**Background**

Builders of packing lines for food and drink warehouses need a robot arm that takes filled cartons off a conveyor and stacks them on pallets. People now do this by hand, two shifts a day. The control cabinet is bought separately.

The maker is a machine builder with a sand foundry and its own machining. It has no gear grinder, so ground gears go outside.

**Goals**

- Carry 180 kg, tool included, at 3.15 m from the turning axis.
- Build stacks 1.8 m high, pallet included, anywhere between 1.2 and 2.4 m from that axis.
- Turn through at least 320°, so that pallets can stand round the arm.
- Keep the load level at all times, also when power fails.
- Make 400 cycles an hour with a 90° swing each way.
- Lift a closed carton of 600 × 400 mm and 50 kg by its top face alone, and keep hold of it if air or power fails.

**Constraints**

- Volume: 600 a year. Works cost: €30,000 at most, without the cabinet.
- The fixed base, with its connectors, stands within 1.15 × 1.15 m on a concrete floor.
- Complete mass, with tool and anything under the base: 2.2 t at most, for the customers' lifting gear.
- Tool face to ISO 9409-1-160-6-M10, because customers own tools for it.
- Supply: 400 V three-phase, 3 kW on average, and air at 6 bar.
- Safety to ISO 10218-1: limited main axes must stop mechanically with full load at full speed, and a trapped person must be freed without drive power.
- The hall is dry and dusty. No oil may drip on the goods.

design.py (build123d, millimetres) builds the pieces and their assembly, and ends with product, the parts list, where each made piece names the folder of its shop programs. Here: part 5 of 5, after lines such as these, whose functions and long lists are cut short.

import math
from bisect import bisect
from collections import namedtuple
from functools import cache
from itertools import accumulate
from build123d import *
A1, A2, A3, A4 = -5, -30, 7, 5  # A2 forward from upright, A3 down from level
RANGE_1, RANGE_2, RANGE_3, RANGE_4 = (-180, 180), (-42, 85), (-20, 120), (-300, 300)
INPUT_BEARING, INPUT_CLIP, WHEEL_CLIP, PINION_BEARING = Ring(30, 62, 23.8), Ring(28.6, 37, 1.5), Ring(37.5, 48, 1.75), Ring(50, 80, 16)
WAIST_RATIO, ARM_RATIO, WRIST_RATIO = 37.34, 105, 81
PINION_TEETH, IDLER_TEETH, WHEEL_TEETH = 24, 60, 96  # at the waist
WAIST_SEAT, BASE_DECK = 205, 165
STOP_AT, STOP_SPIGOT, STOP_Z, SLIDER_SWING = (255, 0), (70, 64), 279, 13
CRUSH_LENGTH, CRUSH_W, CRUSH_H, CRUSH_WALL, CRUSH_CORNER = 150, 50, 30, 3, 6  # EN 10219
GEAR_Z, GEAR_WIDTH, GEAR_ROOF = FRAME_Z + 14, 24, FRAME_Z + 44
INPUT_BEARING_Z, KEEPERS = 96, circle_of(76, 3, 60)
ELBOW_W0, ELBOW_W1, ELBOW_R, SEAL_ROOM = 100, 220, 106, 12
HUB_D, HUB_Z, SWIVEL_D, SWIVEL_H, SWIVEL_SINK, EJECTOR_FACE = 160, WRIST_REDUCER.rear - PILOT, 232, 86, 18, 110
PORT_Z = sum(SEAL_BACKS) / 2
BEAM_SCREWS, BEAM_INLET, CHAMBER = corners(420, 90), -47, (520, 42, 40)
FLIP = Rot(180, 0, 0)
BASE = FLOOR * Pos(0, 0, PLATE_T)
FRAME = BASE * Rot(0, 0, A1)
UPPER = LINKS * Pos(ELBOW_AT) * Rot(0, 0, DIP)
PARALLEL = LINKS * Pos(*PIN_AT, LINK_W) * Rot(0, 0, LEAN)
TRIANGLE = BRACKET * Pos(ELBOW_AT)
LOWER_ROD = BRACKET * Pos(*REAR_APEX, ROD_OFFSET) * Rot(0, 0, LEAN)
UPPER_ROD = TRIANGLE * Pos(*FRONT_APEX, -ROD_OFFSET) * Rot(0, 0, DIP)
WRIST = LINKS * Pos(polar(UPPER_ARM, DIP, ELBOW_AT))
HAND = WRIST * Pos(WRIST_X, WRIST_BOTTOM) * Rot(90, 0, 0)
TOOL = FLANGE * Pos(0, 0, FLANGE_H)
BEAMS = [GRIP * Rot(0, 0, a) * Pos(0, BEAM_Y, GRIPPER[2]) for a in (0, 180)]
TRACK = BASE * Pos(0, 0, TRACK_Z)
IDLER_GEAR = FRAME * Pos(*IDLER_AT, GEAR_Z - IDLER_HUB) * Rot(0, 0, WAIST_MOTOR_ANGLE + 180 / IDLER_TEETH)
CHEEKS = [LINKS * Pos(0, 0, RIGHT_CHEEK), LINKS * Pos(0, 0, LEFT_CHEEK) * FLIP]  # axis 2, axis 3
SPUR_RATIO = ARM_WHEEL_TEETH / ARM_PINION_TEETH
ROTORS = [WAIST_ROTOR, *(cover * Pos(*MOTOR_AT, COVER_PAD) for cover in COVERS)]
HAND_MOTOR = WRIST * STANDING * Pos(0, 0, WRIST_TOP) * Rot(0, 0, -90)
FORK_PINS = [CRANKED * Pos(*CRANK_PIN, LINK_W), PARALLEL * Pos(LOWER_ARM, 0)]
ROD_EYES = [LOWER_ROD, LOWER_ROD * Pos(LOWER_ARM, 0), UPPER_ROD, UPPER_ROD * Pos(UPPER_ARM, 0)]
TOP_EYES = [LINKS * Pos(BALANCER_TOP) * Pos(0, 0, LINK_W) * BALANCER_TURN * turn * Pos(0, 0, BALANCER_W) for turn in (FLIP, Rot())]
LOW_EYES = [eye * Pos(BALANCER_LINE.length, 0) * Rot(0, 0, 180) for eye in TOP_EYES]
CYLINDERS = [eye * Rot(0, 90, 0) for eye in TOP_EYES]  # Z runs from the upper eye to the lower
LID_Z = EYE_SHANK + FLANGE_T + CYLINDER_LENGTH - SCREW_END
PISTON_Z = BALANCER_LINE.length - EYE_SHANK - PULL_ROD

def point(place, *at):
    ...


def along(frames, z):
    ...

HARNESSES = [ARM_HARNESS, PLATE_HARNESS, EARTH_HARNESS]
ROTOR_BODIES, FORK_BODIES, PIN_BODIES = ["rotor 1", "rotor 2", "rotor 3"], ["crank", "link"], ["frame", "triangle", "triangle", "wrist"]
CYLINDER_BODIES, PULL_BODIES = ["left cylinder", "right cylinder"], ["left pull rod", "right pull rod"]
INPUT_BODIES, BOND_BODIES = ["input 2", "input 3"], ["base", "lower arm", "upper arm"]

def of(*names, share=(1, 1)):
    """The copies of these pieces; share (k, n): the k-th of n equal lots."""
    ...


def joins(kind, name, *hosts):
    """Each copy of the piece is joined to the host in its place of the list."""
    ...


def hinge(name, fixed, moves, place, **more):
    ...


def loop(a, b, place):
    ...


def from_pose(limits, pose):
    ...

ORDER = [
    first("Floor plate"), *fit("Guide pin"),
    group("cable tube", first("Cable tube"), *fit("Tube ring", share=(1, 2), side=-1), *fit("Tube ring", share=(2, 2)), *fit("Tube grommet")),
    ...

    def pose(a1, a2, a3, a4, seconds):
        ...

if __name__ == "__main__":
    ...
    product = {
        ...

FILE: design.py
        # Screws and the balancers' threads take thread locker, the reducers' output faces liquid gasket; oil and grease aren't drawn
        "joins": [
            *joins("press", "Guide pin", "Floor plate-1"), *joins("press", "Waist dowel", "Frame-1"), *joins("press", "Bracket dowel", "Frame-1"),
            *joins("press", "Lever dowel", "Wrist housing-1"), *joins("press", "Tool dowel", "Tool flange-1"), *joins("press", "Flange dowel", "Tool flange-1"),
            *joins("press", "Waist reducer seal", "Waist reducer case-1"), *joins("press", "Arm reducer seal", *of("Arm reducer case")),
            *joins("press", "Wrist reducer seal", "Wrist reducer case-1"),
            *joins("press", "Main motor key", *of("Main motor rotor")), *joins("press", "Wrist motor key", "Wrist motor rotor-1"),
            *joins("press", "Idler bearing outer", "Idler-1"), *joins("press", "Idler bearing inner", "Idler pin-1"),
            *joins("press", "Pinion bearing inner", "Waist pinion-1"),
            *(j for name in ("Wheel key", "Shoulder wheel", "Input bearing inner") for j in joins("press", name, *of("Arm input gear"))),
            *(j for joint, housing, shaft in (("Elbow", "Lower arm-1", "Elbow shaft-1"), ("Triangle", "Triangle-1", "Elbow shaft-1"), ("Wrist", "Upper arm-1", "Wrist shaft-1"))
              for j in (*joins("press", f"{joint} bearing cup", housing), *joins("press", f"{joint} seal", housing), [f"{joint} bearing cone-1", shaft, "press"])),
            *joins("press", "Link bearing outer", "Parallel link-1"), *joins("press", "Link bearing inner", "Fork pin-1"),
            *joins("press", "Tail bearing outer", "Upper arm-1"), *joins("press", "Tail bearing inner", "Fork pin-2"),
            *joins("press", "Rod bearing outer", "Lower rod-1", "Upper rod-1"), *joins("press", "Rod bearing inner", *of("Rod pin")),
            *joins("press", "Eye bearing outer", *of("Balancer eye")), *joins("press", "Eye bearing inner", *of("Balancer stud")),
            *joins("press", "Rod bush", *of("Balancer lid")), *joins("clamp", "Boot band", *of("Boot", "Boot")),
            *joins("clamp", "Boot", *of("Balancer tube")), *joins("clamp", "Boot", *of("Boot collar")),
            *joins("press", "Rod pin", "Bracket-1", "Triangle-1", "Triangle-1", "Wrist lever-1"),  # k6 in H7: its shoulder and locknut hold it
            *joins("press", "Tube grommet", "Cable tube-1"), *joins("press", "Elbow grommet", "Elbow shaft-1"), *joins("press", "Swivel seal", "Swivel ring-1"),
            *joins("glue", "Stop sleeve", "Stop pin-1"), *joins("glue", "Foam pad", *of("Gripper beam")), *joins("solder", "Brake button", "Brake board-1"),
        ],
        # The controller couples axes 2 and 3 by ARM_ANGLE, which also bounds the passive hinges; "after" gives an angle at which the other has its whole range
        "joints": [
            hinge("axis 1", "base", "frame", BASE * Pos(0, 0, WAIST_SEAT), range=from_pose(RANGE_1, A1)),
            hinge("axis 2", "frame", "lower arm", CHEEKS[0] * FLIP, range=from_pose(RANGE_2, A2), after={"axis 3": 22 - A3}),
            hinge("axis 3", "frame", "crank", CHEEKS[1], range=from_pose(RANGE_3, A3), after={"axis 2": 50 - A2}),
            hinge("elbow", "lower arm", "upper arm", UPPER * Pos(0, 0, (ELBOW_W0 + ELBOW_W1) / 2)),
            hinge("crank pin", "crank", "link", PARALLEL),
            hinge("triangle", "upper arm", "triangle", TRIANGLE),
            hinge("lower rod", "frame", "lower rod", LOWER_ROD),
            hinge("upper rod", "triangle", "upper rod", UPPER_ROD),
            hinge("wrist pivot", "upper arm", "wrist", WRIST),
            hinge("axis 4", "wrist", "flange", HAND * FLIP, range=from_pose(RANGE_4, A4)),
            hinge("stop slider", "base", "stop slider", TRACK * Pos(0, 0, CRUSH_H / 2), range=[-SLIDER_SWING, SLIDER_SWING]),
            hinge("input 1", "frame", "input 1", FRAME * Pos(0, 0, WAIST_SEAT + 40)),
            hinge("idler", "frame", "idler", IDLER_GEAR * Pos(0, 0, GEAR_WIDTH / 2)),
            *(hinge(name, "frame", name, place) for name, place in zip(INPUT_BODIES, along(CHEEKS, INPUT_BEARING_Z + INPUT_BEARING.width / 2))),
            *(hinge(name, "frame", name, place) for name, place in zip(ROTOR_BODIES, ROTORS)),
            hinge("rotor 4", "wrist", "rotor 4", HAND_MOTOR),
            *(hinge(name, "link", name, place) for name, place in zip(CYLINDER_BODIES, TOP_EYES)),
            *(hinge(name, fixed, name, place * Pos(0, 0, LID_Z), type="slide") for name, fixed, place in zip(PULL_BODIES, CYLINDER_BODIES, CYLINDERS)),
        ],
        "stops": [{"joint": "stop slider", "at": side * SLIDER_SWING, "between": ["Stop slider-1", tube]} for side, tube in zip((1, -1), of("Crush tube"))],
        "followers": [{"joint": "stop slider", "between": ["Stop slider-1", "Stop sleeve-1"], "pushed": True}],
        "loops": [loop("link", "upper arm", FORK_PINS[1]), loop("lower rod", "triangle", ROD_EYES[1]), loop("upper rod", "wrist", ROD_EYES[3]),
                  *(loop(name, "crank", place) for name, place in zip(PULL_BODIES, LOW_EYES))],
        "couples": [
            {"follows": "input 1", "drive": "axis 1", "ratio": WAIST_RATIO, "between": ["Waist centre gear-1", "Waist reducer carrier-1"], "unit": True},
            {"follows": "idler", "drive": "input 1", "ratio": -WHEEL_TEETH / IDLER_TEETH, "between": ["Idler-1", "Waist centre gear-1"]},
            {"follows": "rotor 1", "drive": "idler", "ratio": -IDLER_TEETH / PINION_TEETH, "between": ["Waist pinion-1", "Idler-1"]},
            *({"follows": f"input {k + 1}", "drive": f"axis {k + 1}", "ratio": sign * ARM_RATIO, "between": [f"Arm input gear-{k}", f"Arm reducer carrier-{k}"], "unit": True}
              for k, sign in ((1, -1), (2, 1))),
            *({"follows": f"rotor {k + 1}", "drive": f"input {k + 1}", "ratio": -SPUR_RATIO, "between": [f"Shoulder pinion-{k}", f"Shoulder wheel-{k}"]} for k in (1, 2)),
            {"follows": "rotor 4", "drive": "axis 4", "ratio": WRIST_RATIO, "between": ["Wrist input gear-1", "Wrist reducer carrier-1"], "unit": True},
        ],
        "springs": [{"copy": copy, "from": [pull, point(place, 0, 0, PISTON_Z)], "to": [cylinder, point(place, 0, 0, LID_Z)]}
                    for copy, pull, cylinder, place in zip(of("Balancer spring"), PULL_BODIES, CYLINDER_BODIES, CYLINDERS)],
        "slings": [list(boot) for boot in zip(of("Boot"), CYLINDER_BODIES, PULL_BODIES)],
        # With 180 kg, gripper included, at full stretch, weight asks 6850 N m of axis 2 and 3300 of axis 3; the balancers move 600 from the one to the other.
        # Axes 2 and 3 are geared 218:1: 130 degrees a second is 4730 rpm and 374 V of back EMF, and lifting 6850 N m takes 37 N m, 28 A.
        # rated: the reducer's life rating, or motor x ratio x 0.85 if less. peak: the reducer's limit for starting and stopping, or the motor's peak x ratio x 0.85 if less.
        # In work the controller keeps axis 1 to 8000 N m and axis 3 to 12250, which is also what its brake gives.
        "drives": [
            *({"joint": f"axis {k}", "by": [f"Main motor stator-{k}", f"Main motor rotor-{k}"], "rated": rated, "peak": peak, "speed": 130, "brake": True}
              for k, rated, peak in ((1, 4800, 12250), (2, 7000, 17500), (3, 7000, 17500))),
            {"joint": "axis 4", "by": ["Wrist motor stator-1", "Wrist motor rotor-1"], "rated": 650, "peak": 1900, "speed": 300, "brake": True},
        ],
        "tools": [{"on": "Tool flange-1", "at": point(TOOL), "payload_kg": 180}],
        "harnesses": HARNESSES,
        "order": ORDER,
        "show": [pose(0, 5, 38, 0, 1), pose(0, 0, 8, 0, 0.7), pose(90, 20, 5, -90, 1.3), pose(90, 48, 52, -180, 1.1), pose(90, 15, 10, -90, 0.9),
                 pose(-95, 10, 15, 150, 2), pose(A1, A2, A3, A4, 1.2)],
        "stands": False,
        "mounted": ["Floor plate-1"],  # on four M24 anchors, inside the cell's fence
        "spec": {"grams": 1650000 + 185000 + 45000,  # robot, floor plate and gripper
                 "mates": [["Tool flange-1", "PCD 160"]], "volts": 400, "watts": 3000,
                 "flows": [{"of": "air", "bar": 0.8, "in": point(BEAMS[0], 0, 0, CHAMBER[2] / 2), "out": point(HAND, 0, EJECTOR_FACE + 5, PORT_Z), "bore": 4}]},
    }
